We keep getting asked for a spring-retractable air hose reel by car workshops and small factories. Their hoses lie on the floor, get driven over and trip people. I want one that bolts to a floor, wall or ceiling with four 1/2 in bolts. The user pulls out what they need, lets go, and it stays there. Afterwards the reel takes the hose back. It may hang out of reach, so everything has to work from the hose end. It should hold at least every 0.7 m of hose, and it must still rewind after someone has pulled the hose right out. Hand pull should stay under 60 N. The hose has to be able to leave in different directions, depending on the mounting.

Use the braided 3/8 in rubber hose we already buy, 9.5 mm bore and 15 mm outside. I need at least 12.5 m of pull-out. Rating is 20 bar, from -20 to +60 °C, and it has to feed an impact wrench taking 400 l/min of free air at 7 bar. The supply hose ends in a G 1/4 male stud up to 12 mm long; our couplings at the free end want an R 1/4 male thread. People will yank sideways on the hose, so 200 N at the outlet in any direction mustn't bend anything for good. Reels hang side by side, so it can be 190 mm thick at most, without the supply hose. Keep it under 17 kg so that one person can lift it into place.

We'd build 20,000 a year, and factory cost has to land near 70 euros. We're a press shop with some turning and moulding. Two limits: our lines can't feed strip longer than 6 m, and assembly is a few people with hand tools.

# The design

## What the hose and the hand ask for

The brief gives three main load cases: 20 bar in the air path, 200 N on the hose in any direction at the outlet, and a spring that always pulls back. The hand must overcome that spring with less than 60 N. The thickness limit of 190 mm shapes the layout most.

## Drum and spring inside 190 mm

The hose lies in three layers of five wraps, at radii of 142.5, 158 and 173.5 mm. It pays out over 14 turns and 45 degrees, which gives about 14 m. Two layers on the same barrel would need seven wraps each to reach 12.5 m. At a pitch of 16 mm that makes the drum 32 mm wider. From the axle's tail to the front of the air inlet the reel would grow from 155 to 187 mm, which uses up the limit, and the overhang on the bearings would grow too.

The spring could sit beside the drum, but its case is 40 mm wide and would take the reel to 205 mm. I put it inside the barrel instead. The case's own wall, 269 mm across, is the middle of the surface that the hose lies on. The flanges are 420 mm across and stand 13.5 mm above the outermost strand.

The spring drives the drum directly; gears would add cost. The strip is 1 x 32 mm and 12.7 m long, so its rate is 206,000 x 32 x 1³ / 12 / 12,700 = 43 N mm per radian, or 0.27 N m a turn. Left free, the strip would open far wider than its case, so it is already tense in there. It is specified to give 3.9 N m with the hose in and 7.7 N m with it out. At the hose that is 3.9 / 0.189 = 21 N to 7.7 / 0.1425 = 54 N. Of its 20 turns, 2.4 are preload and 3.5 stay spare, so the end hooks aren't torn off. Our lines stop at 6 m of strip, so the spring is bought, banded.

## A stand on one side only

A frame with two uprights would be stiffer. The second one would have to pass outside the swivel and the hose loop, and come off for every hose change. It also costs another large pressing. I use one L-shaped base in 4.76 mm S355 and carry the drum on a fixed axle.

The drum turns on two 6004 bearings, 12 mm apart, in an aluminium carrier. With 200 N on the foremost wrap, the nearer bearing takes 200 x 76 / 12 = 1.3 kN. The whole reel's weight would add 0.6 kN at most, against a static rating of 5 kN.

The rear drum half alone carries this load to the hub bolts, so it is 1.52 mm thick. The front half, backed by the spring case, is 1.21 mm.

Two ribs make the upright about four times as stiff where they run. A flat plate would need 7.6 mm for that and weigh 1.4 kg more, which eats most of the margin to 17 kg.

## Holding and releasing from the hose end

A friction brake would have to hold the spring's 54 N at the hose, and the hand would then pull 108 N. A latch with a release lever is no use on a ceiling. I use a pawl that can tilt both ways and a ratchet with two toothed sectors, of three teeth each. On pull-out the pawl clicks over the teeth, and it props against one when the drum backs up. A further pull brings a gap, where a small spring centres the pawl. On rewind it tilts the other way and trails.

The pawl holds from 108 to 120 and from 288 to 300 degrees of each turn. The longest stretch without a hold is 168 degrees, or 0.55 m at the outermost strand. The spring loads the pawl with 7.7 / (0.1 x sin 42°) = 115 N on a small nose, so pawl and ratchet are case-hardened 16MnCr5.

## Where the hose comes taut

The guide arm bolts on in four settings: up to the left, left, right and down to the right. There the hose comes taut at 45, 0, 180 or 225 degrees of drum angle, all outside the holding bands. Down to the right only works where the foot sits at an edge, because the hose then leaves toward the mounting surface.

With evenly spaced bolts the arm would go on in 45 degree steps. Straight down is ruled out by the foot and by the pawl's nut. Straight up would leave just 18 degrees between the end at 90 and the first hold at 108. Up to the right and down to the left would bring the hose taut 15 degrees after a hold, where the pawl is hard to free. One pair of opposite bolts therefore sits 10 degrees off the square, in the base as well as in the arm. At any setting but the four, at least two bolts miss their holes by 10 mm.

## Guide and end stop

Four nylon rollers frame the hose, so it rolls whichever way it is pulled. The opening is 32 x 73 mm. The hose stop is two nylon shells, 62 x 37 mm across the hose, which can't pass it. Their bore is 13 mm, so they bite 1 mm into the hose all round, and they can be loosened and moved.

## Air through a turning joint

A hollow axle would bring the air in from behind, but it would weaken the one piece that carries the drum. The supply therefore enters at the front, through a fixed brass core that is also the axle's front nut. A brass body turns on it. Two nitrile O-rings of equal diameter seal the chamber between them, so pressure doesn't push the body off. Squeeze is (2 - 1.65) / 2 = 17.5%. At the body's recess the hoop stress is 2 x 10.8 / 4.2 = 5 MPa.

The fittings have 7 mm bores, and the core has a 6 mm cross hole open at both ends. At 400 l/min the air moves at 12 m/s in the hose, which costs about 0.2 bar over 15 m. A clamp on the drum's face is there to keep hose pull off the swivel; its grip is to be tested.

## Making 20,000 a year in a press shop

Base, arm and guide plates are stamped, with holes clear of ribs and bends. Drum halves and covers are drawn from DC01, with generous radii, and pierced after drawing. The drum halves are powder coated before the rim is curled, so the inside of the curl is covered too; that takes a flexible powder. Ratchet and pawl are blanked. The carrier is die cast, and only its bearing seat is machined. Rollers, stop and spring hub are moulded, which asks for draft and even walls. Axle, core and fittings are turned from bar, the swivel body is forged, and pins and studs are cold headed.

Hose, spiral spring, bearings, seals, key, roller pins and fasteners are bought.

## Order of assembly

Arm, pawl and axle go on the base. Bearings are pressed into the carrier, which is bolted to the rear drum half and the ratchet. The spring case is closed together with the front half by three nuts, then fixed to the rear half by three more. The drum slides onto the axle, followed by key, washer and core, tightened to 35 N m. The fittings are crimped to the hose, and the swivel body goes on with its circlip. The hose is clamped to the drum's face and wound on, the guide screwed to the arm, the spring preloaded, the hose threaded through the guide and the stop clamped on.

## Check against the brief

- Pull-out of 12.5 m: met, about 14 m.
- Thickness of 190 mm: met, 165 mm from the axle's tail to the guide's front edge.
- Hold every 0.7 m: met, 0.55 m at worst.
- Hand pull under 60 N: the spring takes 21 to 54 N while hose runs off the drum; friction comes on top and is to be tested. Missed in the last sixth of a turn, where the hose comes taut at its slot. This stays open: the drum needs a stop that ends the pull sooner, clear of the holds, or you would have to allow more than 60 N there. No latch has to be freed there: in the arm's four settings the last one comes free at least a sixth of a turn before the end. At the two diagonals that the bolts rule out, it would take an estimated 100 N.
- Rewind after a full pull: met when pulled steadily. The drum has at least 288 - 225 = 63 degrees to run on before the next hold. The 18 degrees of an arm that points straight up would be good for about 1.2 m/s, so 63 are good for 1.2 x √(63/18) = 2.2 m/s. Seven teeth in the second sector would hold from 264 degrees, which leaves 39 degrees, or 1.8 m/s. A hose run out faster than 2.2 m/s may still latch; the drum must then be turned on by hand, which breaks the rule that everything works from the hose end. The drum therefore needs a buffer that catches it before the next hold; its size is to be worked out. To be tested, at a run too.
- 200 N at the outlet: with the arm up to the left, the foot's bolt line sees 200 x 437 / (110 x 4.76² / 6) = 210 MPa, against 355 MPa. A taut hose that is pulled forward also pulls the guide back toward the drum. This puts 200 x (186 + 0.71 x 125) / (92 x 3.42² / 6) = 306 MPa on the arm, counted without its ribs. Base, arm, guide and drum floor are to be load tested. The guide will move by an estimated 23 mm, the price of a one-sided stand.
- Mass under 17 kg: I aimed for 14.2 kg and the estimate is 15.2 kg; to be weighed.
- 20 bar, 400 l/min and -20 to +60 °C: to be tested.
- Four 1/2 in bolts: met, with 13.5 mm holes and slots. G 1/4 inlet and R 1/4 outlet: met, with 15.5 mm of inlet thread for the 12 mm stud; users of 3/8 in couplings need an adapter.
- 70 euros: not costed. The single stand, direct spring and pressed sheet serve it. All pieces, also those still missing, and the assembly are to be priced before release.
- Assembly with hand tools: not shown. The forces to press in bearings and studs and to crimp the ferrules are to be worked out, to see if hand-worked presses can give them.

A safe rewind is missed: there is no rewind brake, so the user must walk the hose back. If it is let go instead, its end can whip into someone, so the drum must get a brake that limits its speed, on rewind only, as the hand has just 60 - 54 = 6 N to spare; its size is to be worked out, and it will take some of the room, mass and money left. This brake isn't in the model below yet, and the reel can't be released without it. One more fault is open: the spring case fits the rear half in three ways, and only one times the latch correctly. One stud and one hub bolt must move off their even spacing, with their holes, so that case and ratchet each fit in one way only.

design.py (build123d, millimetres) builds the pieces and their assembly, and ends with product, the parts list, where each made piece names the folder of its shop programs. Its other words: bodies: what moves as one, the first standing still; joins: how the copies of a body hold; joints: a tree, each at 0 in the pose drawn; holds_by: the pair that keeps a setting, or hand, or load; flexible: thin and springy; stops: copies that meet at the end of a range; couples: gears, screws, belts and cables; followers: pushed along until they touch; springs: their two ends; cables: drawn only; order: each copy with the way it comes from, and how far; show: about six seconds of the product at work; stands: false if it is held, hung or bolted down; mounted: what a wall, door or bench holds; pushed: stays until it is moved on; in_place: wound, tied or threaded where it sits; yearly: how many are made in a year; spec: the ratings, loads, sizes and flows of such a product. Part 1 of 2:

FILE: design.py
"""Spring-retractable air hose reel of the 15 m size: 3/8 in hose, 20 bar."""
from itertools import pairwise
from math import cos, radians, sin, tan

from build123d import *

# Pieces on the axle are drawn as seen from the front, with z toward the swivel.
# Sizes named _Z lie along the axle, from the middle of the winding space. Outlines are corners (x, y, radius).

AXLE_HEIGHT = 242
POSE = -7  # the drum's angle with the hose wound in
PAY_OUT = 14 * 360 + 45  # degrees, until the hose runs straight from the clamp's end of its slot to the guide
M5_HOLE, M6_HOLE, M8_HOLE, DRILL_POINT, MOULD_DRAFT = 5.5, 6.6, 9, 0.18, 0.6

# Base
BASE_T, BASE_W, BASE_TOP, BASE_TOP_R, BASE_BEND_R, BASE_Z = 4.76, 145, 72, 60, 7, -64
FOOT_LENGTH, FOOT_CORNER_R, FOOT_HOLE, FOOT_HOLE_X = 137, 3, 13.5, 58  # for 1/2 in bolts
FOOT_HOLES_AT = (27, 123)  # from the back of the base
FOOT_RIB, RIB_X, FOOT_RIB_AT = (80, 5, 3), 26, 75  # ribs: length and width of the top, height
UPRIGHT_RIB, UPRIGHT_RIB_AT = (118, 8, 7), 127  # below the axle, between the arm's bolts and the drum's rim
BASE_BACK_Z = BASE_Z - BASE_T

# Arm
ARM_T, ARM_BORE, ARM_BOLT_R, ARM_ANGLE = 3.42, 38, 60, 135  # the bore clears the axle's washer, whose nut stays tight while the arm is reset
ARM_BOLT_ANGLES, ARM_STEP = (55, 135), 45  # two opposite pairs, off the square: the arm only fits as drawn, a step further left, and half a turn from either
ARM_SIDE = [(72, -50, 5), (72, 50, 5), (50, 72, 5), (-22, 87, 30), (-132, 197, 3)]
ARM_OUTLINE = [*ARM_SIDE, (-218, 197, 3), (-218, 153, 8), *[(-y, -x, r) for x, y, r in ARM_SIDE[3::-1]]]
ARM_RIB, ARM_RIB_AT, ARM_RIB_OFFSET = (150, 7, 4), 130, 20
ARM_BACK_Z = BASE_BACK_Z - ARM_T

# Guide: its middle from the axle (x, y, height), and the screws that hold it to the arm (x, height)
GUIDE_AT, GUIDE_MOUNTS = (-173, -12, 195), [(-185, 184), (-137, 184), (-161, 161)]
GUIDE_T, GUIDE_W, GUIDE_L, GUIDE_CORNER_R, GUIDE_BEND_R, GUIDE_FLANGE = 3.42, 90, 128, 4, 5, 43
GUIDE_BACK = -BASE_BACK_Z - GUIDE_AT[1]
GUIDE_SCREWS = [(x, y) for x in (-37, 37) for y in (-55, 55)]
GUIDE_COLLAR_H = 1.5  # the lower plate's tapped collars
ROLLER_D, ROLLER_BORE, PIN_D, ROLLER_PLAY = 16, 8.3, 8, 0.5
LONG_ROLLER, LONG_PIN, LONG_ROLLER_X = 64, 80, 24  # a hose in a corner lies on two rollers, 3 mm clear of the plates
SHORT_ROLLER, SHORT_PIN, SHORT_ROLLER_Y = 38, 50, (LONG_PIN + PIN_D) / 2 + 0.4  # the long pins end at the short ones
POCKET_R, POCKET_BLEND, POCKET_FLANK = PIN_D / 2 + 0.1, 2 * GUIDE_T, 60  # the pins lie on the lower plate, under a bead of the upper one
QUARTERS = ((1, 1), (-1, 1), (-1, -1), (1, -1))
BAY_X, BAY_Y = SHORT_ROLLER / 2 + ROLLER_PLAY, LONG_ROLLER / 2 + ROLLER_PLAY
WINDOW_X, WINDOW_Y = LONG_ROLLER_X + ROLLER_D / 2 + 1.5, SHORT_ROLLER_Y + ROLLER_D / 2 + 1.5
WINDOW_QUARTER = [(WINDOW_X, BAY_Y, 1), (BAY_X, BAY_Y, 1), (BAY_X, WINDOW_Y, 1)]
WINDOW = [(sx * x, sy * y, r) for sx, sy in QUARTERS for x, y, r in WINDOW_QUARTER[::sx * sy]]

# Drum: two dished halves, with the spring case between their floors; FACE_Z is the bottom of the front dish
DRUM_R, BARREL_R, BARREL_TAPER, FLANGE_Z, FACE_Z, DRUM_HOLE = 210, 134.5, 2, 42, 15, 36
FRONT_T, REAR_T = 1.21, 1.52  # the rear floor alone carries the drum on the hub bolts
FRONT_BLEND_R, REAR_BLEND_R, MOUTH_R, STEP_FROM, STEP_TO, STEP_H, STEP_R = 8, 6.1, 10, 175, 185, 4.5, 8
CURL_D, CURL_R, CURL_GAP = 8, 3.9, 2.5
LABEL_W, LABEL_H, LABEL_T, LABEL_R = 38, 62, 0.2, 93
SLOT_R, SLOT_W, SLOT_HALF_ANGLE = 153, 27, 9.5
CLAMP_SCREW_R, CLAMP_ANGLES = 162.5, (200, 160)

# Spring case: its wall is the middle of the barrel, and laps over the rear half. It comes off shut, with the front half, when three rear nuts are undone
COVER_T, COVER_Z, COVER_CORNER_R, COVER_DEPTH, COVER_HOLE = 0.91, FACE_Z - FRONT_T, 4, 44, 35
REAR_COVER_R, REAR_COVER_DEPTH = BARREL_R - COVER_T - 0.3, 14
STUD_R, STUD_ANGLE, STUD_D, STUD_LENGTH, STUD_FRONT, STUD_REAR = 120, 60, 8, 39.4, 9.5, 9
STUD_AF, STUD_COLLAR, KNURL_D, KNURL_L, KNURL_HOLE = 10, 4.5, 8.4, 1.5, 8.35  # the collars keep the case clear of the hub bolts
FLOOR_Z = COVER_Z - COVER_T - STUD_LENGTH
FRONT_COVER_LINE = [(COVER_HOLE / 2, -COVER_T, 0), (BARREL_R - COVER_T, -COVER_T, COVER_CORNER_R), (BARREL_R - COVER_T, -COVER_DEPTH, 0)]
REAR_COVER_LINE = [(COVER_HOLE / 2, 0, 0), (REAR_COVER_R, 0, COVER_CORNER_R), (REAR_COVER_R, REAR_COVER_DEPTH, 0)]
FRONT_DISH, REAR_DISH = (FLANGE_Z - COVER_Z, FRONT_BLEND_R), (FLANGE_Z + FLOOR_Z, REAR_BLEND_R)  # depth, and the radius round the floor

# Carrier, for two 6004 bearings
BEARING_BORE, BEARING_D, BEARING_W, BEARING_RING_D, SEAT_D = 20, 42, 12, 27, 41.98
CARRIER_D, CARRIER_WALL, CARRIER_DRAFT, HUB_BOLT_R, POST_D, POST_H = 50, 3, 1.5, 42, 14, 20
CARRIER_H, CARRIER_Z = 2 * BEARING_W + CARRIER_WALL, FLOOR_Z - REAR_T

# Latch
LATCH_T, RATCHET_Z = 3.42, CARRIER_Z - POST_H
# The pawl holds from 108 to 120 and from 288 to 300 degrees of each turn. The arm's four settings bring the hose taut at 0, 45, 180 and 225, where the pawl is free;
# the short sectors leave the drum at least 63 degrees to swing on before the next hold.
GAP_R, ROOT_R, TIP_R, TOOTH_ANGLE, RAMP_ANGLE = 62, 77.5, 82, 6, 12
SECTOR_TEETH, SECTOR_END = (3, 3), 21  # their last teeth lie half a turn apart
PAWL_AT, PAWL_NOSE, PAWL_NOSE_R, PAWL_NOSE_ANGLE, PAWL_NECK, PAWL_LIFT = 100, 30, 1.5, 10, 18, 50
PAWL_HUB_R, PAWL_TAIL, PAWL_TAIL_R, PAWL_TAIL_ANGLE, PAWL_HOLE, PAWL_EYE = 11, 17, 5.5, 20, 12.3, 3.5
PAWL_PIN_D, PAWL_PIN_AF, PAWL_PIN_HEAD, PAWL_PIN_THREAD, PAWL_PIN_HOLE, PAWL_PLAY = 12, 16, 4.5, 16, 8.4, 0.8
PAWL_SPACER_D, PAWL_SPACER_WALL, PAWL_SPACER_H = 15.875, 1.7, RATCHET_Z - LATCH_T - BASE_Z
PAWL_PIN_H = PAWL_SPACER_H + LATCH_T + PAWL_PLAY
ANCHOR_AT, ANCHOR_D, ANCHOR_AF, ANCHOR_FOOT, ANCHOR_GROOVE_D, ANCHOR_GROOVE_W, ANCHOR_THREAD = 160, 8, 10, 4, 6.4, 2.4, 13
ANCHOR_GROOVE_AT = PAWL_SPACER_H + LATCH_T / 2
ANCHOR_H = ANCHOR_GROOVE_AT + 3
PAWL_SPRING_D, PAWL_SPRING_WIRE = 8, 0.7
PAWL_SPRING_LENGTH = ANCHOR_AT - PAWL_AT - PAWL_TAIL - PAWL_TAIL_R - ANCHOR_D / 2  # without what its hooks go round

# Spring hub and spiral spring
WASHER_Z = FACE_Z + 1.5
HUB_D, HUB_BORE, HUB_WALL, HUB_NOSE_D, HUB_LENGTH = 50, 20.2, 2.6, 32, WASHER_Z - CARRIER_Z
STRIP_T, STRIP_W, HOOK_R, HOOK_LEG = 1, 32, 4.55, 5
FREE_HALF_COILS, PACKED_HALF_COILS, PACKED_PITCH = 12, 31, 1.15
SPRING_Z = (COVER_Z + FLOOR_Z + STUD_COLLAR - STRIP_W) / 2
HUB_BODY_Z, KEYWAY_R, NOTCH_LIP = SPRING_Z - CARRIER_Z, 13.7, HOOK_R - STRIP_T / 2
NOTCH = [(13.2, NOTCH_LIP, 1), (30, NOTCH_LIP), (22, 22), (10, 10, 1)]  # for the spring's hook
SPRING_INNER, SPRING_OUTER = HUB_D / 2 + STRIP_T / 2, STUD_R - HOOK_R
SPRING_PACK = SPRING_OUTER - PACKED_HALF_COILS * PACKED_PITCH / 2
SPRING_RADII = [SPRING_INNER + (SPRING_PACK - SPRING_INNER) * (k + 0.5) / FREE_HALF_COILS for k in range(FREE_HALF_COILS)]
SPRING_RADII += [SPRING_PACK + PACKED_PITCH / 2 * (k + 0.5) for k in range(PACKED_HALF_COILS)]
SPRING_START = (SPRING_INNER - HOOK_R - HOOK_LEG, HOOK_R)

# Axle, from its front shoulder; the collar stands on the base, and the swivel's core is the nut that keeps the drum on
AXLE_D, AXLE_NECK_D, AXLE_NECK_L, AXLE_FLATS, NECK_PLAY, AXLE_THREAD, AXLE_THREAD_L = 19.98, 16, 4, 13, 0.4, 12, 21
WASHER_T, END_PLAY, AXLE_WASHER_T = 3, 0.7, 3
AXLE_Z = WASHER_Z + WASHER_T + END_PLAY
AXLE_JOURNAL, AXLE_SEAT = AXLE_Z - CARRIER_Z + 2 * BEARING_W, AXLE_Z - BASE_Z
SHOULDER_D, SHOULDER_L, COLLAR_D = 25, 4, 34.925
KEY_W, KEY_L, KEY_DEPTH, KEY_AT = 6, 32, 3.5, 20  # DIN 6885 A 6 x 6 x 32, pushed in from the front
SPIGOT_D, SPIGOT_PITCH, SPIGOT_L, RELIEF_D, RELIEF_W = 12, 1.25, 15, 10.2, 2

# Swivel, from the axle's shoulder
CORE_D, CORE_AF, CORE_HEX, CORE_L, CHAMBER_D, CHAMBER_W, CROSS_HOLE = 19.94, 25.4, 14, 46, 17, 8, 6
CORE_DRILL, CORE_DRILL_DEPTH, CORE_TAP_DEPTH = 10.8, 19, 17
SWIVEL_BORE, SWIVEL_D, SWIVEL_L, SWIVEL_PLAY, BOSS_D, BOSS_L, LEAD_IN = 20, 30, 24, 0.2, 23, 26, (0.7, 1.2)
PORT_AT, PORT_DEPTH, PORT_TAP_DEPTH, AIR_D = CORE_HEX + SWIVEL_PLAY + SWIVEL_L / 2, 13.7, 11.6, 8
RECESS_D, RECESS_W, RECESS_RAMP = 21.6, 9, 1.4  # keeps the port's edge off the seals
SEAL_GROOVE_D, SEAL_GROOVE_W, SEALS_AT = 16.7, 2.65, (PORT_AT - 7.5, PORT_AT + 7.5)  # for O-rings 16 x 2
CLIP_GROOVE_D, CLIP_GROOVE_W, CLIP_AT = 19, 1.3, PORT_AT + SWIVEL_L / 2 + SWIVEL_PLAY  # DIN 471 20 x 1.2; without it the body pulls off to the front
PIPE_D, PIPE_PITCH, PIPE_DRILL = 13.157, 1.337, 11.8  # G 1/4, ISO 228, for inlet and port
INLET_TAP_DEPTH, INLET_DEPTH = 15.5, 20  # for a 12 mm stud

# Fittings and ferrule
FITTING_AF, FITTING_HEX_AT, SEAL_RING = 19.05, 11, (18, 14, 1.5)  # at the swivel: G 1/4 A, on a copper ring DIN 7603 A 14 x 18
END_FITTING_AF, END_FITTING_HEX_AT, PIPE_GAUGE, PIPE_TAPER = 14.287, 12.5, 6, 1 / 16  # at the free end: R 1/4, ISO 7-1
FITTING_NECK_D, FITTING_NECK_W, FITTING_BARB_AT = 11.2, 2, 19
FITTING_BORE, BARB_ROOT, BARB_D, BARB_PITCH, BARBS, BARB_SHANK = 7, 9.6, 10.6, 5, 4, 3
FERRULE_L, FERRULE_D, FERRULE_WALL, CRIMP_DEPTH, CRIMP_W, CRIMPS_AT = 24, 17.462, 1.1, 0.8, 4, (6, 12, 18)

# Hose, wound clockwise, with places on the drum as (radius, angle, z)
HOSE_D, HOSE_BORE, PORT_ANGLE = 15, 9.5, 270 - POSE
CLAMP_T, CLAMP_W, CLAMP_R, CLAMP_BEND_R, CLAMP_GAP, CLAMP_FOOT, CLAMP_CORNER_R, CLAMP_HOSE_R = 0.91, 12, HOSE_D / 2 - 0.5, 1, 0.1, 24, 3, 145
CLAMP_HOSE_Z = FLANGE_Z + FRONT_T + CLAMP_T + CLAMP_R
HOSE_START = BOSS_L + SEAL_RING[2] - FITTING_HEX_AT + FITTING_BARB_AT
HOSE_LOOP = [(92, 277, 47), (122, 275, 50.5), (152, 268, 52), (167, 259, 52), (165, 247, 52), (153, 232, 51.5), (145.5, 214, 51), (CLAMP_HOSE_R, CLAMP_ANGLES[0], CLAMP_HOSE_Z)]
GUARD_ARC = [(147.5, 191.5, 51.5), (150, 179.5, 45.5), (146.5, 168, 34)]
GUARD_WIRE, GUARD_R, GUARD_COILS = 1.2, HOSE_D / 2 + 0.7, 40
# Three layers of five wraps, as (radius, z), and the strand that runs off over them. Each wrap runs true, then crosses to the next within CROSSING degrees.
LAYERS, RUN_OFF, SIDE_Z, WRAP_PITCH, CROSSING = (142.5, 158, 173.5), (189, -30), 34.2, 16, 36
ROW = [(4 - k) * WRAP_PITCH - SIDE_Z for k in range(5)]
WRAPS = [*[(r, z) for r, row in zip(LAYERS, (ROW, ROW[::-1], ROW)) for z in row], RUN_OFF]
ENTRY_ANGLE, FIRST_CROSSING, EXIT_ANGLE, EXIT_Z = 148, 86, 184, -13
# The free end, from where it leaves the drum: a run to the guide, a bend in it, a straight for the stop, and the bend above that
RUN_LEAN, TAIL_RUN, GUIDE_BEND, STOP_RUN, TAIL_R, TAIL_BEND = 4, 168, 6, 34, 240, 25

# Hose stop: two hard shells that close on each other, and bite into the hose with their walls and ribs
STOP_W, STOP_H, STOP_END_H, STOP_END, STOP_CREST, STOP_WALL, STOP_DRAFT = 62, 29, 20, 8, 20, 2.5, 1
STOP_GRIP_D, STOP_RIB, STOP_RIB_Y, STOP_BOSS_D = HOSE_D - 2, 1.8, 4.5, 14
STOP_SCREW_X, STOP_SEAT, STOP_POCKET_D, STOP_POCKET_AF, STOP_AT, STOP_TURN = 16, 3.5, 10, 8.15, 213.4, -38  # its middle, along the free end

UP, DOWN = (Align.CENTER, Align.CENTER, Align.MIN), (Align.CENTER, Align.CENTER, Align.MAX)


def polar(r, angle, z=0):
    return Vector(r * cos(radians(angle)), r * sin(radians(angle)), z)


def ring_of(r, count, start=0):
    """Evenly spaced points on a circle."""
    return [tuple(polar(r, start + 360 * k / count))[:2] for k in range(count)]


HUB_BOLTS, STUDS = ring_of(HUB_BOLT_R, 3), ring_of(STUD_R, 3, STUD_ANGLE)
ARM_BOLTS = [at for a in ARM_BOLT_ANGLES for at in ring_of(ARM_BOLT_R, 2, a)]
ARM_HOLES = ARM_BOLTS + [at for a in ARM_BOLT_ANGLES for at in ring_of(ARM_BOLT_R, 2, a - ARM_STEP)]
CLAMP_SCREWS = [tuple(polar(CLAMP_SCREW_R, a))[:2] for a in CLAMP_ANGLES]
ARM_RIBS = [tuple(polar(ARM_RIB_AT, ARM_ANGLE) + polar(s * ARM_RIB_OFFSET, ARM_ANGLE + 90))[:2] for s in (-1, 1)]


def ratchet_half(teeth, end):
    """Corners of a gap, a ramp and a toothed sector whose last tooth stands at the angle end."""
    first = end - teeth * TOOTH_ANGLE
    step = (180 - teeth * TOOTH_ANGLE - RAMP_ANGLE) / 3
    gap = [(GAP_R / cos(radians(step / 2)), end - 180 + (k + 0.5) * step, 50) for k in range(3)]
    sector = [(r, first + (k + 1) * TOOTH_ANGLE, 0.7) for k in range(teeth) for r in (TIP_R, ROOT_R)][:-1]
    return [(*tuple(polar(r, a))[:2], fillet_r) for r, a, fillet_r in [*gap, (GAP_R, first - RAMP_ANGLE, 5), (ROOT_R, first, 3), *sector, (GAP_R, end, 4)]]


RATCHET_OUTLINE = [corner for k, teeth in enumerate(SECTOR_TEETH) for corner in ratchet_half(teeth, SECTOR_END + 180 * k)]


def outline(corners):
    """A face through corners (x, y, radius)."""
    with BuildSketch() as face:
        with BuildLine():
            FilletPolyline([tuple(c[:2]) for c in corners], radius=[(*c, 0)[2] for c in corners], close=True)
        make_face()
    return face.sketch


def other_side(corners, t):
    """The far face of a sheet that lies to the left of a line of corners."""
    normals = [(Vector(b[:2]) - Vector(a[:2])).normalized().rotate(Axis.Z, 90) for a, b in pairwise(corners)]
    moved = []
    for (x, y, r), before, after in zip(corners, normals[:1] + normals, normals + normals[-1:]):
        step = (before + after) * (t / (1 + before.dot(after)))
        moved.append((x + step.X, y + step.Y, r and (r - t if before.cross(after).Z > 0 else r + t)))
    return moved


def sheet_section(corners, t):
    return outline(corners + other_side(corners, t)[::-1])


def turned(corners):
    """A solid of revolution about z through corners (r, z)."""
    with BuildPart() as solid:
        with BuildSketch(Plane.XZ):
            add(outline(corners))
        revolve(axis=Axis.Z)
    return solid.part


def hex_chamfer(af, lead=0.3):
    """The 30 degree chamfer over a hexagon's corners, as (diameter, z), begun by lead in front of the face."""
    return [(0.98 * af - 2 * lead / tan(radians(30)), lead), (1.18 * af, -0.1 * af * tan(radians(30)))]


def hexagon(af, z0, z1):
    with BuildPart() as bar:
        with BuildSketch(Plane.XY.offset(z0)):
            RegularPolygon(af / 2, 6, major_radius=False)
        extrude(amount=z1 - z0)
    return bar.part


def hex_bar(af, z0, z1):
    """A chamfered hexagon from z0 to z1."""
    with BuildPart() as bar:
        add(hexagon(af, z0, z1))
        edge = hex_chamfer(af, 0)
        add(turned([(0, z0), *[(x / 2, z0 - z) for x, z in edge], *[(x / 2, z1 + z) for x, z in edge[::-1]], (0, z1)]), mode=Mode.INTERSECT)
    return bar.part


def emboss(length, width, height):
    """One face of a rib, standing on z = 0 along x, with walls at 45 degrees."""
    with BuildPart() as rib:
        with BuildSketch():
            SlotOverall(length + 2 * height, width + 2 * height)
        extrude(amount=height, taper=45)
    return rib.part


def tube(d, bore, length):
    with BuildPart() as piece:
        Cylinder(d / 2, length, align=UP)
        Hole(bore / 2)
    return piece.part


def neck_section(play=0):
    """The axle's neck with its two flats, and the hole that keeps it from turning."""
    with BuildSketch() as neck:
        Circle((AXLE_NECK_D + play) / 2)
        Rectangle(AXLE_FLATS + play, AXLE_D, mode=Mode.INTERSECT)
    return neck.sketch

def make_base():
    floor = -AXLE_HEIGHT
    on_foot = Plane((0, floor, 0), x_dir=(0, 0, 1), z_dir=(0, 1, 0))
    with BuildPart() as base:
        with BuildSketch(Plane.ZY):
            add(sheet_section([(0, BASE_TOP, 0), (0, floor, BASE_BEND_R + BASE_T), (FOOT_LENGTH, floor, 0)], BASE_T))
        extrude(amount=BASE_W / 2, both=True)
        fillet(base.edges().filter_by(Axis.Z).group_by(Axis.Y)[-1], BASE_TOP_R)
        fillet(base.edges().filter_by(Axis.Y).group_by(Axis.Z)[-1], FOOT_CORNER_R)
        for z, mode in ((BASE_T, Mode.ADD), (0, Mode.SUBTRACT)):
            with Locations([on_foot * Pos(FOOT_RIB_AT, s * RIB_X, z) for s in (-1, 1)]):
                add(emboss(*FOOT_RIB), mode=mode)
            with Locations([Pos(s * RIB_X, -UPRIGHT_RIB_AT, z) * Rot(0, 0, 90) for s in (-1, 1)]):
                add(emboss(*UPRIGHT_RIB), mode=mode)
        with BuildSketch(on_foot):
            with Locations([(at, -FOOT_HOLE_X) for at in FOOT_HOLES_AT]):
                Circle(FOOT_HOLE / 2)
            with Locations([(at, BASE_W / 2) for at in FOOT_HOLES_AT]):
                SlotCenterToCenter(BASE_W - 2 * FOOT_HOLE_X, FOOT_HOLE, rotation=90)
        with BuildSketch():  # holes for axle, arm, pawl and anchor
            add(neck_section(NECK_PLAY))
            with Locations(ARM_BOLTS):
                Circle(M8_HOLE / 2)
            with Locations((0, -PAWL_AT)):
                Circle(PAWL_PIN_HOLE / 2)
            with Locations((0, -ANCHOR_AT)):
                Circle(M5_HOLE / 2)
        extrude(amount=BASE_T, mode=Mode.SUBTRACT)
    return base.part


def make_arm():
    with BuildPart() as arm:
        with BuildSketch():
            add(outline(ARM_OUTLINE))
            Circle(ARM_BORE / 2, mode=Mode.SUBTRACT)
            with Locations(ARM_HOLES):
                Circle(M8_HOLE / 2, mode=Mode.SUBTRACT)
            with Locations(GUIDE_MOUNTS):
                Circle(M5_HOLE / 2, mode=Mode.SUBTRACT)
        extrude(amount=ARM_T)
        for z, mode in ((0, Mode.ADD), (ARM_T, Mode.SUBTRACT)):
            with Locations([Pos(x, y, z) * Rot(0, 0, ARM_ANGLE) * Rot(180, 0, 0) for x, y in ARM_RIBS]):
                add(emboss(*ARM_RIB), mode=mode)
    return arm.part

def pin_pockets(t):
    """The bead round the window that holds the roller pins, to the face that lies t above the plates' joint."""
    ridge = PIN_D / 2 + POCKET_R / cos(radians(POCKET_FLANK))
    foot = ridge / tan(radians(POCKET_FLANK))
    toe = foot + POCKET_BLEND * tan(radians(POCKET_FLANK / 2)) + 0.5
    line = other_side([(-toe, 0, 0), (-foot, 0, POCKET_BLEND), (0, ridge, POCKET_R), (foot, 0, POCKET_BLEND), (toe, 0, 0)], t)
    with BuildPart() as pockets:
        with BuildSketch(Plane.XZ * Pos(LONG_ROLLER_X, 0)):
            add(outline([*line, (toe, t - 1), (-toe, t - 1)]))
        with BuildLine():
            Polyline([(LONG_ROLLER_X, 0), *[(sx * LONG_ROLLER_X, sy * SHORT_ROLLER_Y) for sx, sy in QUARTERS]], close=True)
        sweep(transition=Transition.ROUND)
    return pockets.part


def make_lower_guide_plate():
    with BuildPart() as plate:
        with BuildSketch():
            RectangleRounded(GUIDE_W, GUIDE_L, GUIDE_CORNER_R)
            add(outline(WINDOW), mode=Mode.SUBTRACT)
        extrude(amount=GUIDE_T)
        with Locations(GUIDE_SCREWS):
            Cylinder((5 + GUIDE_T) / 2, GUIDE_T + GUIDE_COLLAR_H, align=UP)
            Hole(5 / 2)
    return plate.part


def make_upper_guide_plate():
    inside = GUIDE_BACK - GUIDE_T
    with BuildPart() as plate:
        with BuildSketch(Plane.YZ):
            add(sheet_section([(-GUIDE_L / 2, 0, 0), (inside, 0, GUIDE_BEND_R), (inside, -GUIDE_FLANGE, 0)], GUIDE_T))
        extrude(amount=GUIDE_W / 2, both=True)
        fillet(plate.edges().filter_by(Axis.Z).group_by(Axis.Y)[0] + plate.edges().filter_by(Axis.Y).group_by(Axis.Z)[0], GUIDE_CORNER_R)
        with BuildSketch(Plane.XZ.offset(-GUIDE_BACK)):
            with Locations([(x - GUIDE_AT[0], z - GUIDE_AT[2]) for x, z in GUIDE_MOUNTS]):
                Circle(M5_HOLE / 2)
        extrude(amount=GUIDE_T, mode=Mode.SUBTRACT)
        add(pin_pockets(GUIDE_T))
        add(pin_pockets(0), mode=Mode.SUBTRACT)
        with BuildSketch():
            add(outline(WINDOW))
            with Locations(GUIDE_SCREWS):
                Circle(M5_HOLE / 2)
        extrude(amount=ROLLER_D, mode=Mode.SUBTRACT)
    return plate.part


def roller_bore(length):
    """The bore opens from the middle toward both ends, for draft."""
    r = ROLLER_BORE / 2
    return [Solid.make_cone(r, r + length / 2 * tan(radians(MOULD_DRAFT)), length / 2, Plane((0, 0, 0), z_dir=(0, 0, s))) for s in (1, -1)]


def roller(length):
    with BuildPart() as piece:
        Cylinder(ROLLER_D / 2, length)
        fillet(piece.edges().filter_by(GeomType.CIRCLE), 1)
        add(roller_bore(length), mode=Mode.SUBTRACT)
    return piece.part


def make_long_roller():
    return roller(LONG_ROLLER)


def make_short_roller():
    return roller(SHORT_ROLLER)


def drum_line(depth, blend, lip=0):
    """The face of a drum half that the hose lies on: floor, barrel, flange, step, and the curl or the straight lip that it is rolled from."""
    ring, inside = depth + STEP_H, DRUM_R - CURL_D
    curl = [(DRUM_R, ring + CURL_D, CURL_R), (inside, ring + CURL_D, CURL_R), (inside, ring + CURL_GAP, 0)]
    return [(DRUM_HOLE / 2, 0, 0), (BARREL_R - BARREL_TAPER, 0, blend), (BARREL_R, depth, MOUTH_R), (STEP_FROM, depth, STEP_R), (STEP_TO, ring, STEP_R),
            (DRUM_R, ring, CURL_R), *([(DRUM_R, ring + lip, 0)] if lip else curl)]


def drum_half(dish, t, lip):
    with BuildPart() as half:
        with BuildSketch(Plane.XZ):
            add(sheet_section(drum_line(*dish, lip), t))
        revolve(axis=Axis.Z)
        with Locations(STUDS):
            Hole(M5_HOLE / 2)
    return half.part


def hose_slot():
    with BuildSketch() as slot:
        SlotArc(Edge.make_circle(SLOT_R, start_angle=180 - SLOT_HALF_ANGLE, end_angle=180 + SLOT_HALF_ANGLE), SLOT_W)
    return slot.sketch


def make_front_drum_half(lip=0):
    with BuildPart() as half:
        add(drum_half(FRONT_DISH, FRONT_T, lip))
        with BuildSketch():
            add(hose_slot())
            with Locations(CLAMP_SCREWS):
                Circle(M5_HOLE / 2)
        extrude(amount=FLANGE_Z, mode=Mode.SUBTRACT)
    return half.part


def make_rear_drum_half(lip=0):
    with BuildPart() as half:
        add(drum_half(REAR_DISH, REAR_T, lip))
        with Locations(HUB_BOLTS):
            Hole(M6_HOLE / 2)
    return half.part


def cover(line, hole):
    with BuildPart() as piece:
        with BuildSketch(Plane.XZ):
            add(sheet_section(line, COVER_T))
        revolve(axis=Axis.Z)
        with Locations(STUDS):
            Hole(hole / 2)
    return piece.part


def make_front_cover():
    return cover(FRONT_COVER_LINE, M5_HOLE)


def make_rear_cover():
    return cover(REAR_COVER_LINE, KNURL_HOLE)


def make_label():
    with BuildPart() as label:
        with BuildSketch():
            Ellipse(LABEL_W / 2, LABEL_H / 2)
        extrude(amount=LABEL_T)
    return label.part


def make_stud():
    """Its knurl is pressed into the rear cover, up to the hexagon collar."""
    with BuildPart() as stud:
        add(hexagon(STUD_AF, 0, STUD_COLLAR))
        Cylinder(KNURL_D / 2, STUD_COLLAR + KNURL_L, align=UP)
        Cylinder(STUD_D / 2, STUD_LENGTH, align=UP)
        with Locations((0, 0, -STUD_REAR)):
            Cylinder(5 / 2, STUD_REAR + STUD_LENGTH + STUD_FRONT, align=UP)
    return stud.part


def make_spiral_spring():
    with BuildPart() as spring:
        with BuildLine() as strip:
            end = PolarLine(SPRING_START, HOOK_LEG, 0)
            for r, angle in [(HOOK_R, -90), *[(r, -180) for r in SPRING_RADII], (HOOK_R, 180)]:
                end = JernArc(end @ 1, end % 1, r, angle)
            PolarLine(end @ 1, HOOK_LEG, direction=end % 1)
        with BuildSketch(Plane.YZ.offset(SPRING_START[0])):
            with Locations((HOOK_R, STRIP_W / 2)):
                Rectangle(STRIP_T, STRIP_W)
        sweep(path=strip.wire())
    return spring.part


def hub_pockets():
    """What is cored out of the hub between sleeve, rim, ribs, keyway and notch."""
    with BuildPart() as pockets:
        with BuildSketch(Plane.XY.offset(HUB_BODY_Z)):
            Circle(HUB_D / 2 - HUB_WALL)
            Circle(BEARING_RING_D / 2, mode=Mode.SUBTRACT)
            Rectangle(KEY_W + 2 * HUB_WALL, KEYWAY_R + HUB_WALL, align=(Align.CENTER, Align.MIN), mode=Mode.SUBTRACT)
            add(offset(outline(NOTCH), HUB_WALL, kind=Kind.INTERSECTION, mode=Mode.PRIVATE), rotation=POSE, mode=Mode.SUBTRACT)
            with PolarLocations(HUB_D / 4, 3, start_angle=90, angular_range=270):
                Rectangle(HUB_D / 2, 0.7 * HUB_WALL, mode=Mode.SUBTRACT)
        extrude(amount=STRIP_W - HUB_WALL, taper=MOULD_DRAFT)
        fillet([e for e in pockets.edges() if e.length > STRIP_W / 2 and e.bounding_box().size.Z > 1], 0.9)
        fillet(pockets.edges().group_by(Axis.Z)[-1], 0.7)
    return pockets.part


def make_spring_hub():
    top = HUB_BODY_Z + STRIP_W
    with BuildPart() as hub:
        with BuildSketch(Plane.XY.offset(HUB_BODY_Z).rotated((0, 0, POSE))) as body:
            Circle(HUB_D / 2)
            add(outline(NOTCH), mode=Mode.SUBTRACT)
            fillet(body.vertices().sort_by_distance((HUB_D / 2, NOTCH_LIP))[0], NOTCH_LIP)
        extrude(amount=HUB_LENGTH - HUB_BODY_Z, taper=MOULD_DRAFT)
        add(Pos(0, 0, top) * tube(2 * HUB_D, HUB_NOSE_D, HUB_LENGTH), mode=Mode.SUBTRACT)
        add(Pos(0, 0, top) * Solid.make_cylinder(HUB_NOSE_D / 2 - 1.5, HUB_LENGTH), mode=Mode.SUBTRACT)
        add(hub_pockets(), mode=Mode.SUBTRACT)
        Cone(BEARING_RING_D / 2 - 0.2, BEARING_RING_D / 2, HUB_BODY_Z, align=UP)
        with BuildSketch(Plane.XY.offset(HUB_BODY_Z)) as bore:
            Circle(HUB_BORE / 2)
            Rectangle(KEY_W + 0.2, KEYWAY_R, align=(Align.CENTER, Align.MIN))
        for length in (STRIP_W, -HUB_BODY_Z):
            extrude(bore.sketch, length, taper=-MOULD_DRAFT, mode=Mode.SUBTRACT)
    return hub.part


def carrier_holes():
    """The cored holes for axle and hub bolts."""
    return [Solid.make_cone(d / 2 + h * tan(radians(CARRIER_DRAFT)), d / 2, h, Plane((x, y, 0)))
            for d, h, (x, y) in [(DRUM_HOLE, CARRIER_H, (0, 0)), *[(M6_HOLE, POST_H, at) for at in HUB_BOLTS]]]


def carrier_blank():
    """The carrier without its bearing seat."""
    with BuildPart() as carrier:
        with BuildSketch():
            RegularPolygon(HUB_BOLT_R, 3)
            offset(amount=POST_D / 2 + 1)
        extrude(amount=CARRIER_WALL, taper=CARRIER_DRAFT)
        with BuildSketch():
            Circle(CARRIER_D / 2)
        extrude(amount=CARRIER_H, taper=CARRIER_DRAFT)
        with BuildSketch():
            with Locations(HUB_BOLTS):
                Circle(POST_D / 2)
        extrude(amount=POST_H, taper=CARRIER_DRAFT)
        with BuildSketch():
            with PolarLocations(HUB_BOLT_R / 2, 3):
                Rectangle(HUB_BOLT_R, CARRIER_WALL + 0.5)
        extrude(amount=POST_H - CARRIER_WALL, taper=CARRIER_DRAFT)
        fillet([e for e in carrier.edges(Select.LAST) if e.bounding_box().size.Z > POST_H / 2], 1.5)
        fillet(carrier.faces().filter_by(Plane.XY).filter_by_position(Axis.Z, 1, CARRIER_WALL + 1)[0].inner_wires()[0].edges(), 0.8)
        add(carrier_holes(), mode=Mode.SUBTRACT)
    return carrier.part


def make_carrier():
    with BuildPart() as carrier:
        add(carrier_blank())
        Cylinder(SEAT_D / 2, 2 * BEARING_W, align=UP, mode=Mode.SUBTRACT)
    return carrier.part


def make_ratchet():
    with BuildPart() as ratchet:
        with BuildSketch():
            add(outline(RATCHET_OUTLINE))
        extrude(amount=LATCH_T)
        Hole(CARRIER_D / 2)
        with Locations(HUB_BOLTS):
            Hole(M6_HOLE / 2)
    return ratchet.part


def pawl_outline():
    """A slim nose that reaches down between the teeth, a hub, and a tail for the spring."""
    a, b = radians(PAWL_NOSE_ANGLE), radians(PAWL_TAIL_ANGLE)
    nose, tail = PAWL_NOSE + PAWL_NOSE_R / sin(a), PAWL_TAIL + PAWL_TAIL_R / sin(b)
    side = [(tail * tan(b), 0, PAWL_HUB_R), ((nose - PAWL_NECK) * tan(a), PAWL_NECK, 8)]
    return [(0, -tail, PAWL_TAIL_R), *side, (0, nose, PAWL_NOSE_R), *[(-x, y, r) for x, y, r in side[::-1]]]


def make_pawl():
    with BuildPart() as pawl:
        with BuildSketch():
            add(outline(pawl_outline()))
        extrude(amount=LATCH_T)
        Hole(PAWL_HOLE / 2)
        with Locations((0, -PAWL_TAIL)):
            Hole(PAWL_EYE / 2)
    return pawl.part


def make_pawl_pin():
    with BuildPart() as pin:
        add(hexagon(PAWL_PIN_AF, PAWL_PIN_H, PAWL_PIN_H + PAWL_PIN_HEAD))
        Cylinder(PAWL_PIN_D / 2, PAWL_PIN_H, align=UP)
        Cylinder(8 / 2, PAWL_PIN_THREAD, align=DOWN)
    return pin.part


def make_pawl_spacer():
    return tube(PAWL_SPACER_D, PAWL_SPACER_D - 2 * PAWL_SPACER_WALL, PAWL_SPACER_H)


def make_anchor():
    with BuildPart() as anchor:
        add(hexagon(ANCHOR_AF, 0, ANCHOR_FOOT))
        Cylinder(ANCHOR_D / 2, ANCHOR_H, align=UP)
        Cylinder(5 / 2, ANCHOR_THREAD, align=DOWN)
        add(Pos(0, 0, ANCHOR_GROOVE_AT - ANCHOR_GROOVE_W / 2) * tube(ANCHOR_D, ANCHOR_GROOVE_D, ANCHOR_GROOVE_W), mode=Mode.SUBTRACT)
    return anchor.part


def make_pawl_spring():
    return tube(PAWL_SPRING_D, PAWL_SPRING_D - 2 * PAWL_SPRING_WIRE, PAWL_SPRING_LENGTH)


def drilled(d, depth, top):
    """A blind hole down from z = top, with the drill's point."""
    return turned([(0, top), (d / 2, top), (d / 2, top - depth), (0, top - depth - DRILL_POINT * d)])


# The axle's two ends, as (diameter, z) from each tip to the collar's rim
AXLE_FRONT = [(SPIGOT_D - 2, SPIGOT_L), (SPIGOT_D, SPIGOT_L - 1), (SPIGOT_D, 0), (AXLE_D - 1, 0), (AXLE_D, -0.5), (AXLE_D, -AXLE_JOURNAL), (SHOULDER_D, -AXLE_JOURNAL),
              (SHOULDER_D, -AXLE_JOURNAL - SHOULDER_L), (COLLAR_D - 1, -AXLE_JOURNAL - SHOULDER_L), (COLLAR_D, -AXLE_JOURNAL - SHOULDER_L - 0.5)]
NECK_END, AXLE_END = -AXLE_SEAT - AXLE_NECK_L, -AXLE_SEAT - AXLE_NECK_L - AXLE_THREAD_L
AXLE_REAR = [(AXLE_THREAD - 2.4, AXLE_END), (AXLE_THREAD, AXLE_END + 1.2), (AXLE_THREAD, NECK_END), (AXLE_NECK_D - 1, NECK_END), (AXLE_NECK_D, NECK_END + 0.5),
             (AXLE_NECK_D, -AXLE_SEAT), (COLLAR_D - 1, -AXLE_SEAT), (COLLAR_D, 0.5 - AXLE_SEAT)]


def make_axle():
    with BuildPart() as axle:
        add(turned([(0, AXLE_END), *[(x / 2, z) for x, z in AXLE_REAR + AXLE_FRONT[::-1]], (0, SPIGOT_L)]))
        add(tube(SPIGOT_D, RELIEF_D, RELIEF_W), mode=Mode.SUBTRACT)
        with Locations([(s * (AXLE_FLATS + AXLE_NECK_D) / 2, 0, NECK_END) for s in (-1, 1)]):
            Box(AXLE_NECK_D, AXLE_NECK_D, AXLE_NECK_L, align=UP, mode=Mode.SUBTRACT)
        with BuildSketch(Plane.XZ.offset(KEY_DEPTH - AXLE_D / 2)):
            SlotOverall(2 * KEY_AT + KEY_L, KEY_W, rotation=90)
        extrude(amount=-KEY_DEPTH, mode=Mode.SUBTRACT)
    return axle.part


# Grooves of the core: diameter, from, width
CORE_GROOVES = [(CLIP_GROOVE_D, CLIP_AT, CLIP_GROOVE_W), (CHAMBER_D, PORT_AT - CHAMBER_W / 2, CHAMBER_W),
                *[(SEAL_GROOVE_D, at - SEAL_GROOVE_W / 2, SEAL_GROOVE_W) for at in SEALS_AT]]

def make_swivel_core():
    with BuildPart() as core:
        add(hex_bar(CORE_AF, 0, CORE_HEX))
        Cylinder(CORE_D / 2, CORE_L, align=UP)
        chamfer(core.edges().group_by(Axis.Z)[-1], 0.4)
        for d, z, width in CORE_GROOVES:
            add(Pos(0, 0, z) * tube(SWIVEL_D, d, width), mode=Mode.SUBTRACT)
        add(Rot(180, 0, 0) * drilled(CORE_DRILL, CORE_DRILL_DEPTH, 0), mode=Mode.SUBTRACT)
        Cylinder(SPIGOT_D / 2, CORE_TAP_DEPTH, align=UP, mode=Mode.SUBTRACT)
        add(drilled(PIPE_DRILL, INLET_DEPTH, CORE_L), mode=Mode.SUBTRACT)
        with Locations((0, 0, CORE_L)):
            Hole(PIPE_D / 2, INLET_TAP_DEPTH)
        with Locations(Plane.XZ * Pos(0, PORT_AT)):
            Hole(CROSS_HOLE / 2)
    return core.part


def swivel_tee():
    """Barrel and boss of the swivel body, before their ends are faced."""
    with BuildPart() as tee:
        add(Rot(0, 0, 180) * Solid.make_cylinder(SWIVEL_D / 2, 2 * SWIVEL_L, Plane.XY.offset(-SWIVEL_L)))
        with BuildSketch(Plane.YZ):
            Circle(BOSS_D / 2)
        extrude(amount=2 * BOSS_L)
        fillet(tee.edges().filter_by(GeomType.BSPLINE), 2)
    return tee.part


def make_swivel_body():
    port = Plane.YZ.offset(BOSS_L)
    with BuildPart() as body:
        add(swivel_tee())
        Box(2 * BOSS_L, 2 * SWIVEL_D, SWIVEL_L, mode=Mode.INTERSECT)
        r, end = SWIVEL_BORE / 2, SWIVEL_L / 2  # the seals pass a ramp at each end and at each side of the recess
        bore = [(RECESS_D / 2, RECESS_W / 2), (r, RECESS_W / 2 + RECESS_RAMP), (r, end - LEAD_IN[1]), (r + LEAD_IN[0], end), (0, end)]
        add(turned([(x, -z) for x, z in bore[::-1]] + bore), mode=Mode.SUBTRACT)
        with Locations(port):
            Hole(AIR_D / 2, BOSS_L)
            Hole(PIPE_DRILL / 2, PORT_DEPTH)
            Hole(PIPE_D / 2, PORT_TAP_DEPTH)
    return body.part


def pipe_r(z, taper):
    """Radius of a pipe thread at z from its tip."""
    return (PIPE_D + (z - PIPE_GAUGE) * taper) / 2


BARB_LINE = [(BARB_ROOT / 2, FITTING_BARB_AT), *[(d / 2, FITTING_BARB_AT + BARB_SHANK + k * BARB_PITCH + dz) for k in range(BARBS) for d, dz in ((BARB_ROOT, 0), (BARB_D, 0.6))],
             (BARB_ROOT / 2 - 0.3, FITTING_BARB_AT + BARB_SHANK + BARBS * BARB_PITCH)]
FITTING_L = BARB_LINE[-1][1]


def fitting(af, hex_at, taper):
    neck = hex_at - FITTING_NECK_W
    with BuildPart() as piece:
        add(turned([(0, 0), (pipe_r(1, taper) - 1, 0), (pipe_r(1, taper), 1), (pipe_r(neck, taper), neck), (FITTING_NECK_D / 2, neck),
                    (FITTING_NECK_D / 2, FITTING_BARB_AT), *BARB_LINE, (0, FITTING_L)]))
        add(hex_bar(af, hex_at, FITTING_BARB_AT))
        Hole(FITTING_BORE / 2)
    return piece.part


def make_fitting():
    return fitting(FITTING_AF, FITTING_HEX_AT, 0)

def make_end_fitting():
    return fitting(END_FITTING_AF, END_FITTING_HEX_AT, PIPE_TAPER)


def make_ferrule():
    r = FERRULE_D / 2 - FERRULE_WALL
    line = [(r, 0), *[(r - dip, at + dz) for at in CRIMPS_AT for dip, dz in ((0, -CRIMP_W / 2), (CRIMP_DEPTH, 0), (0, CRIMP_W / 2))], (r, FERRULE_L)]
    with BuildPart() as ferrule:
        with BuildSketch(Plane.XZ):
            add(outline(line + [(x + FERRULE_WALL, z) for x, z in line[::-1]]))
        revolve(axis=Axis.Z)
    return ferrule.part


def make_hose_clamp():
    """A P-clip; z = 0 is the flange, and the hose runs along y."""
    outer, upper = CLAMP_R + CLAMP_T, CLAMP_T + CLAMP_GAP
    with BuildPart() as clamp:
        with BuildSketch(Plane.XZ):
            with Locations((0, outer)):
                Circle(outer)
                Circle(CLAMP_R, mode=Mode.SUBTRACT)
                Rectangle(outer, outer, align=(Align.MIN, Align.MAX), mode=Mode.SUBTRACT)
            Rectangle(CLAMP_FOOT, CLAMP_T, align=Align.MIN)
            add(sheet_section([(CLAMP_R, outer, 0), (CLAMP_R, upper, CLAMP_BEND_R + CLAMP_T), (CLAMP_FOOT, upper, 0)], CLAMP_T))
        extrude(amount=CLAMP_W / 2, both=True)
        fillet(clamp.edges().filter_by(Axis.Z).group_by(Axis.X)[-1], CLAMP_CORNER_R)
        with Locations((CLAMP_SCREW_R - CLAMP_HOSE_R, 0)):
            Hole(M5_HOLE / 2)
    return clamp.part


def guard_axis():
    return Edge.make_three_point_arc(*[polar(*p) for p in GUARD_ARC])


def guard_knots():
    """Where the guard's wire crosses the plane of its curve, outside and inside in turn."""
    axis, n = guard_axis(), 2 * GUARD_COILS
    return [axis @ (k / n) + (axis @ (k / n) - axis.arc_center).normalized() * GUARD_R * (-1) ** k for k in range(n + 1)]


def make_hose_guard():
    knots, normal = guard_knots(), guard_axis().normal()
    with BuildPart() as guard:
        with BuildLine() as coil:
            for k, (a, b) in enumerate(pairwise(knots)):
                ThreePointArc(a, (a + b) / 2 + normal * (-1) ** k * (b - a).length / 2, b)
        with BuildSketch(Plane(knots[0], z_dir=normal)):
            Circle(GUARD_WIRE / 2)
        sweep(path=coil.wire())
    return guard.part


def hose_along(path):
    """Cover and liner swept along the path, closed by a ring at each end."""
    with BuildSketch() as section:
        Circle(HOSE_D / 2)
        Circle(HOSE_BORE / 2, mode=Mode.SUBTRACT)
    ends = [Plane(path @ t, z_dir=path % t) * section.face() for t in (0, 1)]
    return Solid(Shell(ends + [face for wire in ends[0].wires() for face in Shell.sweep(wire, path).faces()]))


# Where the hose leaves the drum, in the drum's frame: z runs along it to the guide
RUN = Rot(0, 0, EXIT_ANGLE - 180) * Pos(-RUN_OFF[0], 0, EXIT_Z) * Rot(RUN_LEAN - 90, 0, 0)


def clockwise(angle):
    return polar(1, angle - 90)


def crossing(wrap, to, angle):
    """The hose on its way from one wrap to the next."""
    (r0, z0), (r1, z1) = wrap, to
    eased = [(angle - CROSSING * k / 6, sin(radians(15 * k)) ** 2) for k in range(7)]
    return Edge.make_spline([polar(r0 + (r1 - r0) * f, a, z0 + (z1 - z0) * f) for a, f in eased], tangents=[clockwise(angle), clockwise(angle - CROSSING)])


def hose_path():
    """From the swivel round the loop, through the guard and onto the drum."""
    guard, port_z = guard_axis(), AXLE_Z + PORT_AT
    barb = Edge.make_line(polar(HOSE_START, PORT_ANGLE, port_z), polar(HOSE_START + FERRULE_L + 2, PORT_ANGLE, port_z))
    loop = Edge.make_spline([barb @ 1, *[polar(*p) for p in HOSE_LOOP], guard @ 0], tangents=[barb % 1, guard % 0], scale=False)
    entry = Edge.make_spline([guard @ 1, polar(LAYERS[0], ENTRY_ANGLE, ROW[0])], tangents=[guard % 1, clockwise(ENTRY_ANGLE)], scale=False)
    edges, start = [barb, loop, guard, entry], ENTRY_ANGLE
    for k, (wrap, to) in enumerate(pairwise(WRAPS)):
        end = FIRST_CROSSING + CROSSING * ((k + 1) // 5 + k // 5)  # a wrap that climbs, and the one after it, end one crossing sooner
        edges += [Edge.make_tangent_arc(edges[-1] @ 1, clockwise(start), polar(wrap[0], end, wrap[1])), crossing(wrap, to, end)]
        start = end - CROSSING
    return Wire([*edges, Edge.make_spline([edges[-1] @ 1, RUN.position], tangents=[clockwise(start), Plane(RUN).z_dir], scale=False)])


def make_hose():
    return hose_along(hose_path())


def tail_path():
    with BuildLine() as path:
        run = Line((0, 0), (0, TAIL_RUN))
        for angle, length in ((GUIDE_BEND, STOP_RUN), (TAIL_BEND, FERRULE_L)):
            bend = JernArc(run @ 1, run % 1, TAIL_R, -angle)
            run = PolarLine(bend @ 1, length, direction=bend % 1)
    return Plane.XZ * path.wire()


def make_hose_end():
    return hose_along(tail_path())


def stop_block(wall=0):
    """The outside of a stop half, or the room behind its wall."""
    with BuildPart() as block:
        with BuildSketch():
            x, y = STOP_W / 2 - wall, STOP_END_H / 2 - 0.85 * wall
            add(outline([(s * u, s * v, r - wall) for s in (1, -1) for u, v, r in ((x, y, 3.5), (0, STOP_H / 2 - wall, 40), (-x, y, 3.5))]))
        extrude(amount=STOP_CREST, taper=STOP_DRAFT)
        with BuildSketch(Plane.XZ):
            roof = [(STOP_W / 2, STOP_END, 0), (0, STOP_CREST, 20), (-STOP_W / 2, STOP_END, 0)]
            add(outline([(-STOP_W / 2, 0), (STOP_W / 2, 0), *other_side(roof, wall)]))
        extrude(amount=STOP_H / 2, both=True, mode=Mode.INTERSECT)
    return block.part


def stop_room():
    """What is cored out between the shell, two ribs and two bosses."""
    with BuildPart() as room:
        add(stop_block(STOP_WALL))
        with BuildSketch():
            with Locations((0, -STOP_RIB_Y), (0, STOP_RIB_Y)):
                Rectangle(2 * STOP_SCREW_X, STOP_RIB)
        extrude(amount=STOP_CREST, taper=-MOULD_DRAFT, mode=Mode.SUBTRACT)
        with Locations((-STOP_SCREW_X, 0), (STOP_SCREW_X, 0)):
            Cone(STOP_BOSS_D / 2, STOP_BOSS_D / 2 + STOP_CREST * tan(radians(STOP_DRAFT)), STOP_CREST, align=UP, mode=Mode.SUBTRACT)
        fillet([e for e in room.edges() if e.bounding_box().max.Z > 1], 0.6)
    return room.part


def make_stop_half():
    """z runs along the screws from the hose's axis, which is y."""
    with BuildPart() as half:
        add(stop_block())
        fillet([e for e in half.edges() if e.bounding_box().min.Z > 1 and e.bounding_box().size.Y < STOP_END_H], 1)
        add(stop_room(), mode=Mode.SUBTRACT)
        Cylinder(STOP_GRIP_D / 2, STOP_H, rotation=(90, 0, 0), mode=Mode.SUBTRACT)
        with Locations((-STOP_SCREW_X, 0), (STOP_SCREW_X, 0)):
            Hole(M5_HOLE / 2)
        with BuildSketch(Plane.XY.offset(STOP_SEAT)):
            with Locations((STOP_SCREW_X, 0)):
                Circle(STOP_POCKET_D / 2)
            with Locations((-STOP_SCREW_X, 0)):
                RegularPolygon(STOP_POCKET_AF / 2, 6, major_radius=False)
        extrude(amount=STOP_CREST, taper=-MOULD_DRAFT, mode=Mode.SUBTRACT)
    return half.part


# Standard parts

def bolt(d, length, af, head):
    with BuildPart() as piece:
        add(hex_bar(af, 0, head))
        Cylinder(d / 2, length, align=DOWN)
    return piece.part


def nut(d, af, height, collar=0):
    with BuildPart() as piece:
        add(hex_bar(af, 0, height))
        if collar:
            with Locations((0, 0, height)):
                Cone(0.47 * af, 0.4 * af, collar, align=UP)
        Hole(d / 2)
    return piece.part


def pan_screw(length):
    with BuildPart() as piece:
        add(turned([(0, -length), (2.5, -length), (2.5, 0), (4.75, 0), (4.75, 3.7, 2.1), (0, 3.7)]))
        with Locations([Pos(0, 0, 3.7) * Rot(0, 0, a) for a in (0, 90)]):
            Box(4.6, 1, 4, mode=Mode.SUBTRACT)
    return piece.part


def button_screw(length):
    with BuildPart() as piece:
        add(turned([(0, -length), (2.5, -length), (2.5, 0), (4.75, 0), (4.75, 0.4), (3.7, 2.2, 3), (1.9, 2.75), (0, 2.75)]))
        with BuildSketch(Plane.XY.offset(2.75)):
            RegularPolygon(3 / 2, 6, major_radius=False)
        extrude(amount=-2, mode=Mode.SUBTRACT)
    return piece.part


def dowel(length):
    with BuildPart() as pin:
        Cylinder(PIN_D / 2, length, align=UP)
        chamfer(pin.edges().filter_by(GeomType.CIRCLE), 0.8)
    return pin.part


def make_key():
    with BuildPart() as key:
        with BuildSketch():
            SlotOverall(KEY_L, KEY_W, rotation=90)
        extrude(amount=KEY_W)
    return key.part


def make_circlip():
    with BuildPart() as clip:
        with BuildSketch():
            with Locations((0, -0.6)):
                Circle(11.5)
            with Locations((-2.8, 11.2), (2.8, 11.2)):
                Circle(2.1)
                Circle(1, mode=Mode.SUBTRACT)
            Circle(CLIP_GROOVE_D / 2, mode=Mode.SUBTRACT)
            Rectangle(1.6, 14, align=(Align.CENTER, Align.MIN), mode=Mode.SUBTRACT)
        extrude(amount=1.2)
    return clip.part


# Frames in the product
AXLE = Pos(0, 0, AXLE_HEIGHT) * Rot(90, 0, 0)
DRUM = AXLE * Rot(0, 0, POSE)
GUIDE = Pos(0, 0, AXLE_HEIGHT) * Pos(GUIDE_AT)
TAIL = DRUM * RUN
STOP = TAIL * Pos(tail_path().position_at(STOP_AT, PositionMode.LENGTH)) * Rot(0, GUIDE_BEND, 0) * Rot(0, 0, STOP_TURN) * Rot(90, 0, 0)
PORT = DRUM * Pos(0, 0, AXLE_Z + PORT_AT) * Rot(0, 0, PORT_ANGLE)
INNER_BARB = PORT * Rot(0, 90, 0) * Pos(0, 0, HOSE_START)
OUTER_BARB = TAIL * Pos(tail_path() @ 1) * Rot(0, GUIDE_BEND + TAIL_BEND + 180, 0)
FLIP = Rot(180, 0, 0)
LONG_AXES = [GUIDE * Pos(s * LONG_ROLLER_X, 0, PIN_D / 2) * Rot(90, 0, 0) for s in (-1, 1)]
SHORT_AXES = [GUIDE * Pos(0, s * SHORT_ROLLER_Y, PIN_D / 2) * Rot(0, 90, 0) for s in (-1, 1)]
STOP_SIDES = [STOP, STOP * Rot(0, 180, 0)]
PAWL = AXLE * Pos(0, -PAWL_AT, BASE_Z + PAWL_SPACER_H)
ANCHOR = AXLE * Pos(0, -ANCHOR_AT, BASE_Z)

if __name__ == "__main__":
    m5, m8 = nut(5, 8, 4.7, 1.5), nut(8, 13, 6.8, 2.4)
    screw, plate_screw, ferrule, stop_half = pan_screw(16), pan_screw(8), make_ferrule(), make_stop_half()
    arm_bolt, hub_bolt, stud, label = bolt(8, 20, 13, 5.3), bolt(6, 35, 10, 4), make_stud(), make_label()
    bearings = [DRUM * Pos(0, 0, CARRIER_Z - k * BEARING_W) for k in (2, 1)]
    assembly = Compound(children=[
        AXLE * Pos(0, 0, BASE_BACK_Z) * make_base(),  # Base-1
        AXLE * Pos(0, 0, ARM_BACK_Z) * make_arm(),  # Arm-1
        *[AXLE * Pos(x, y, BASE_Z) * arm_bolt for x, y in ARM_BOLTS],  # Arm bolt
        *[AXLE * Pos(x, y, ARM_BACK_Z) * FLIP * m8 for x, y in ARM_BOLTS],  # Arm nut
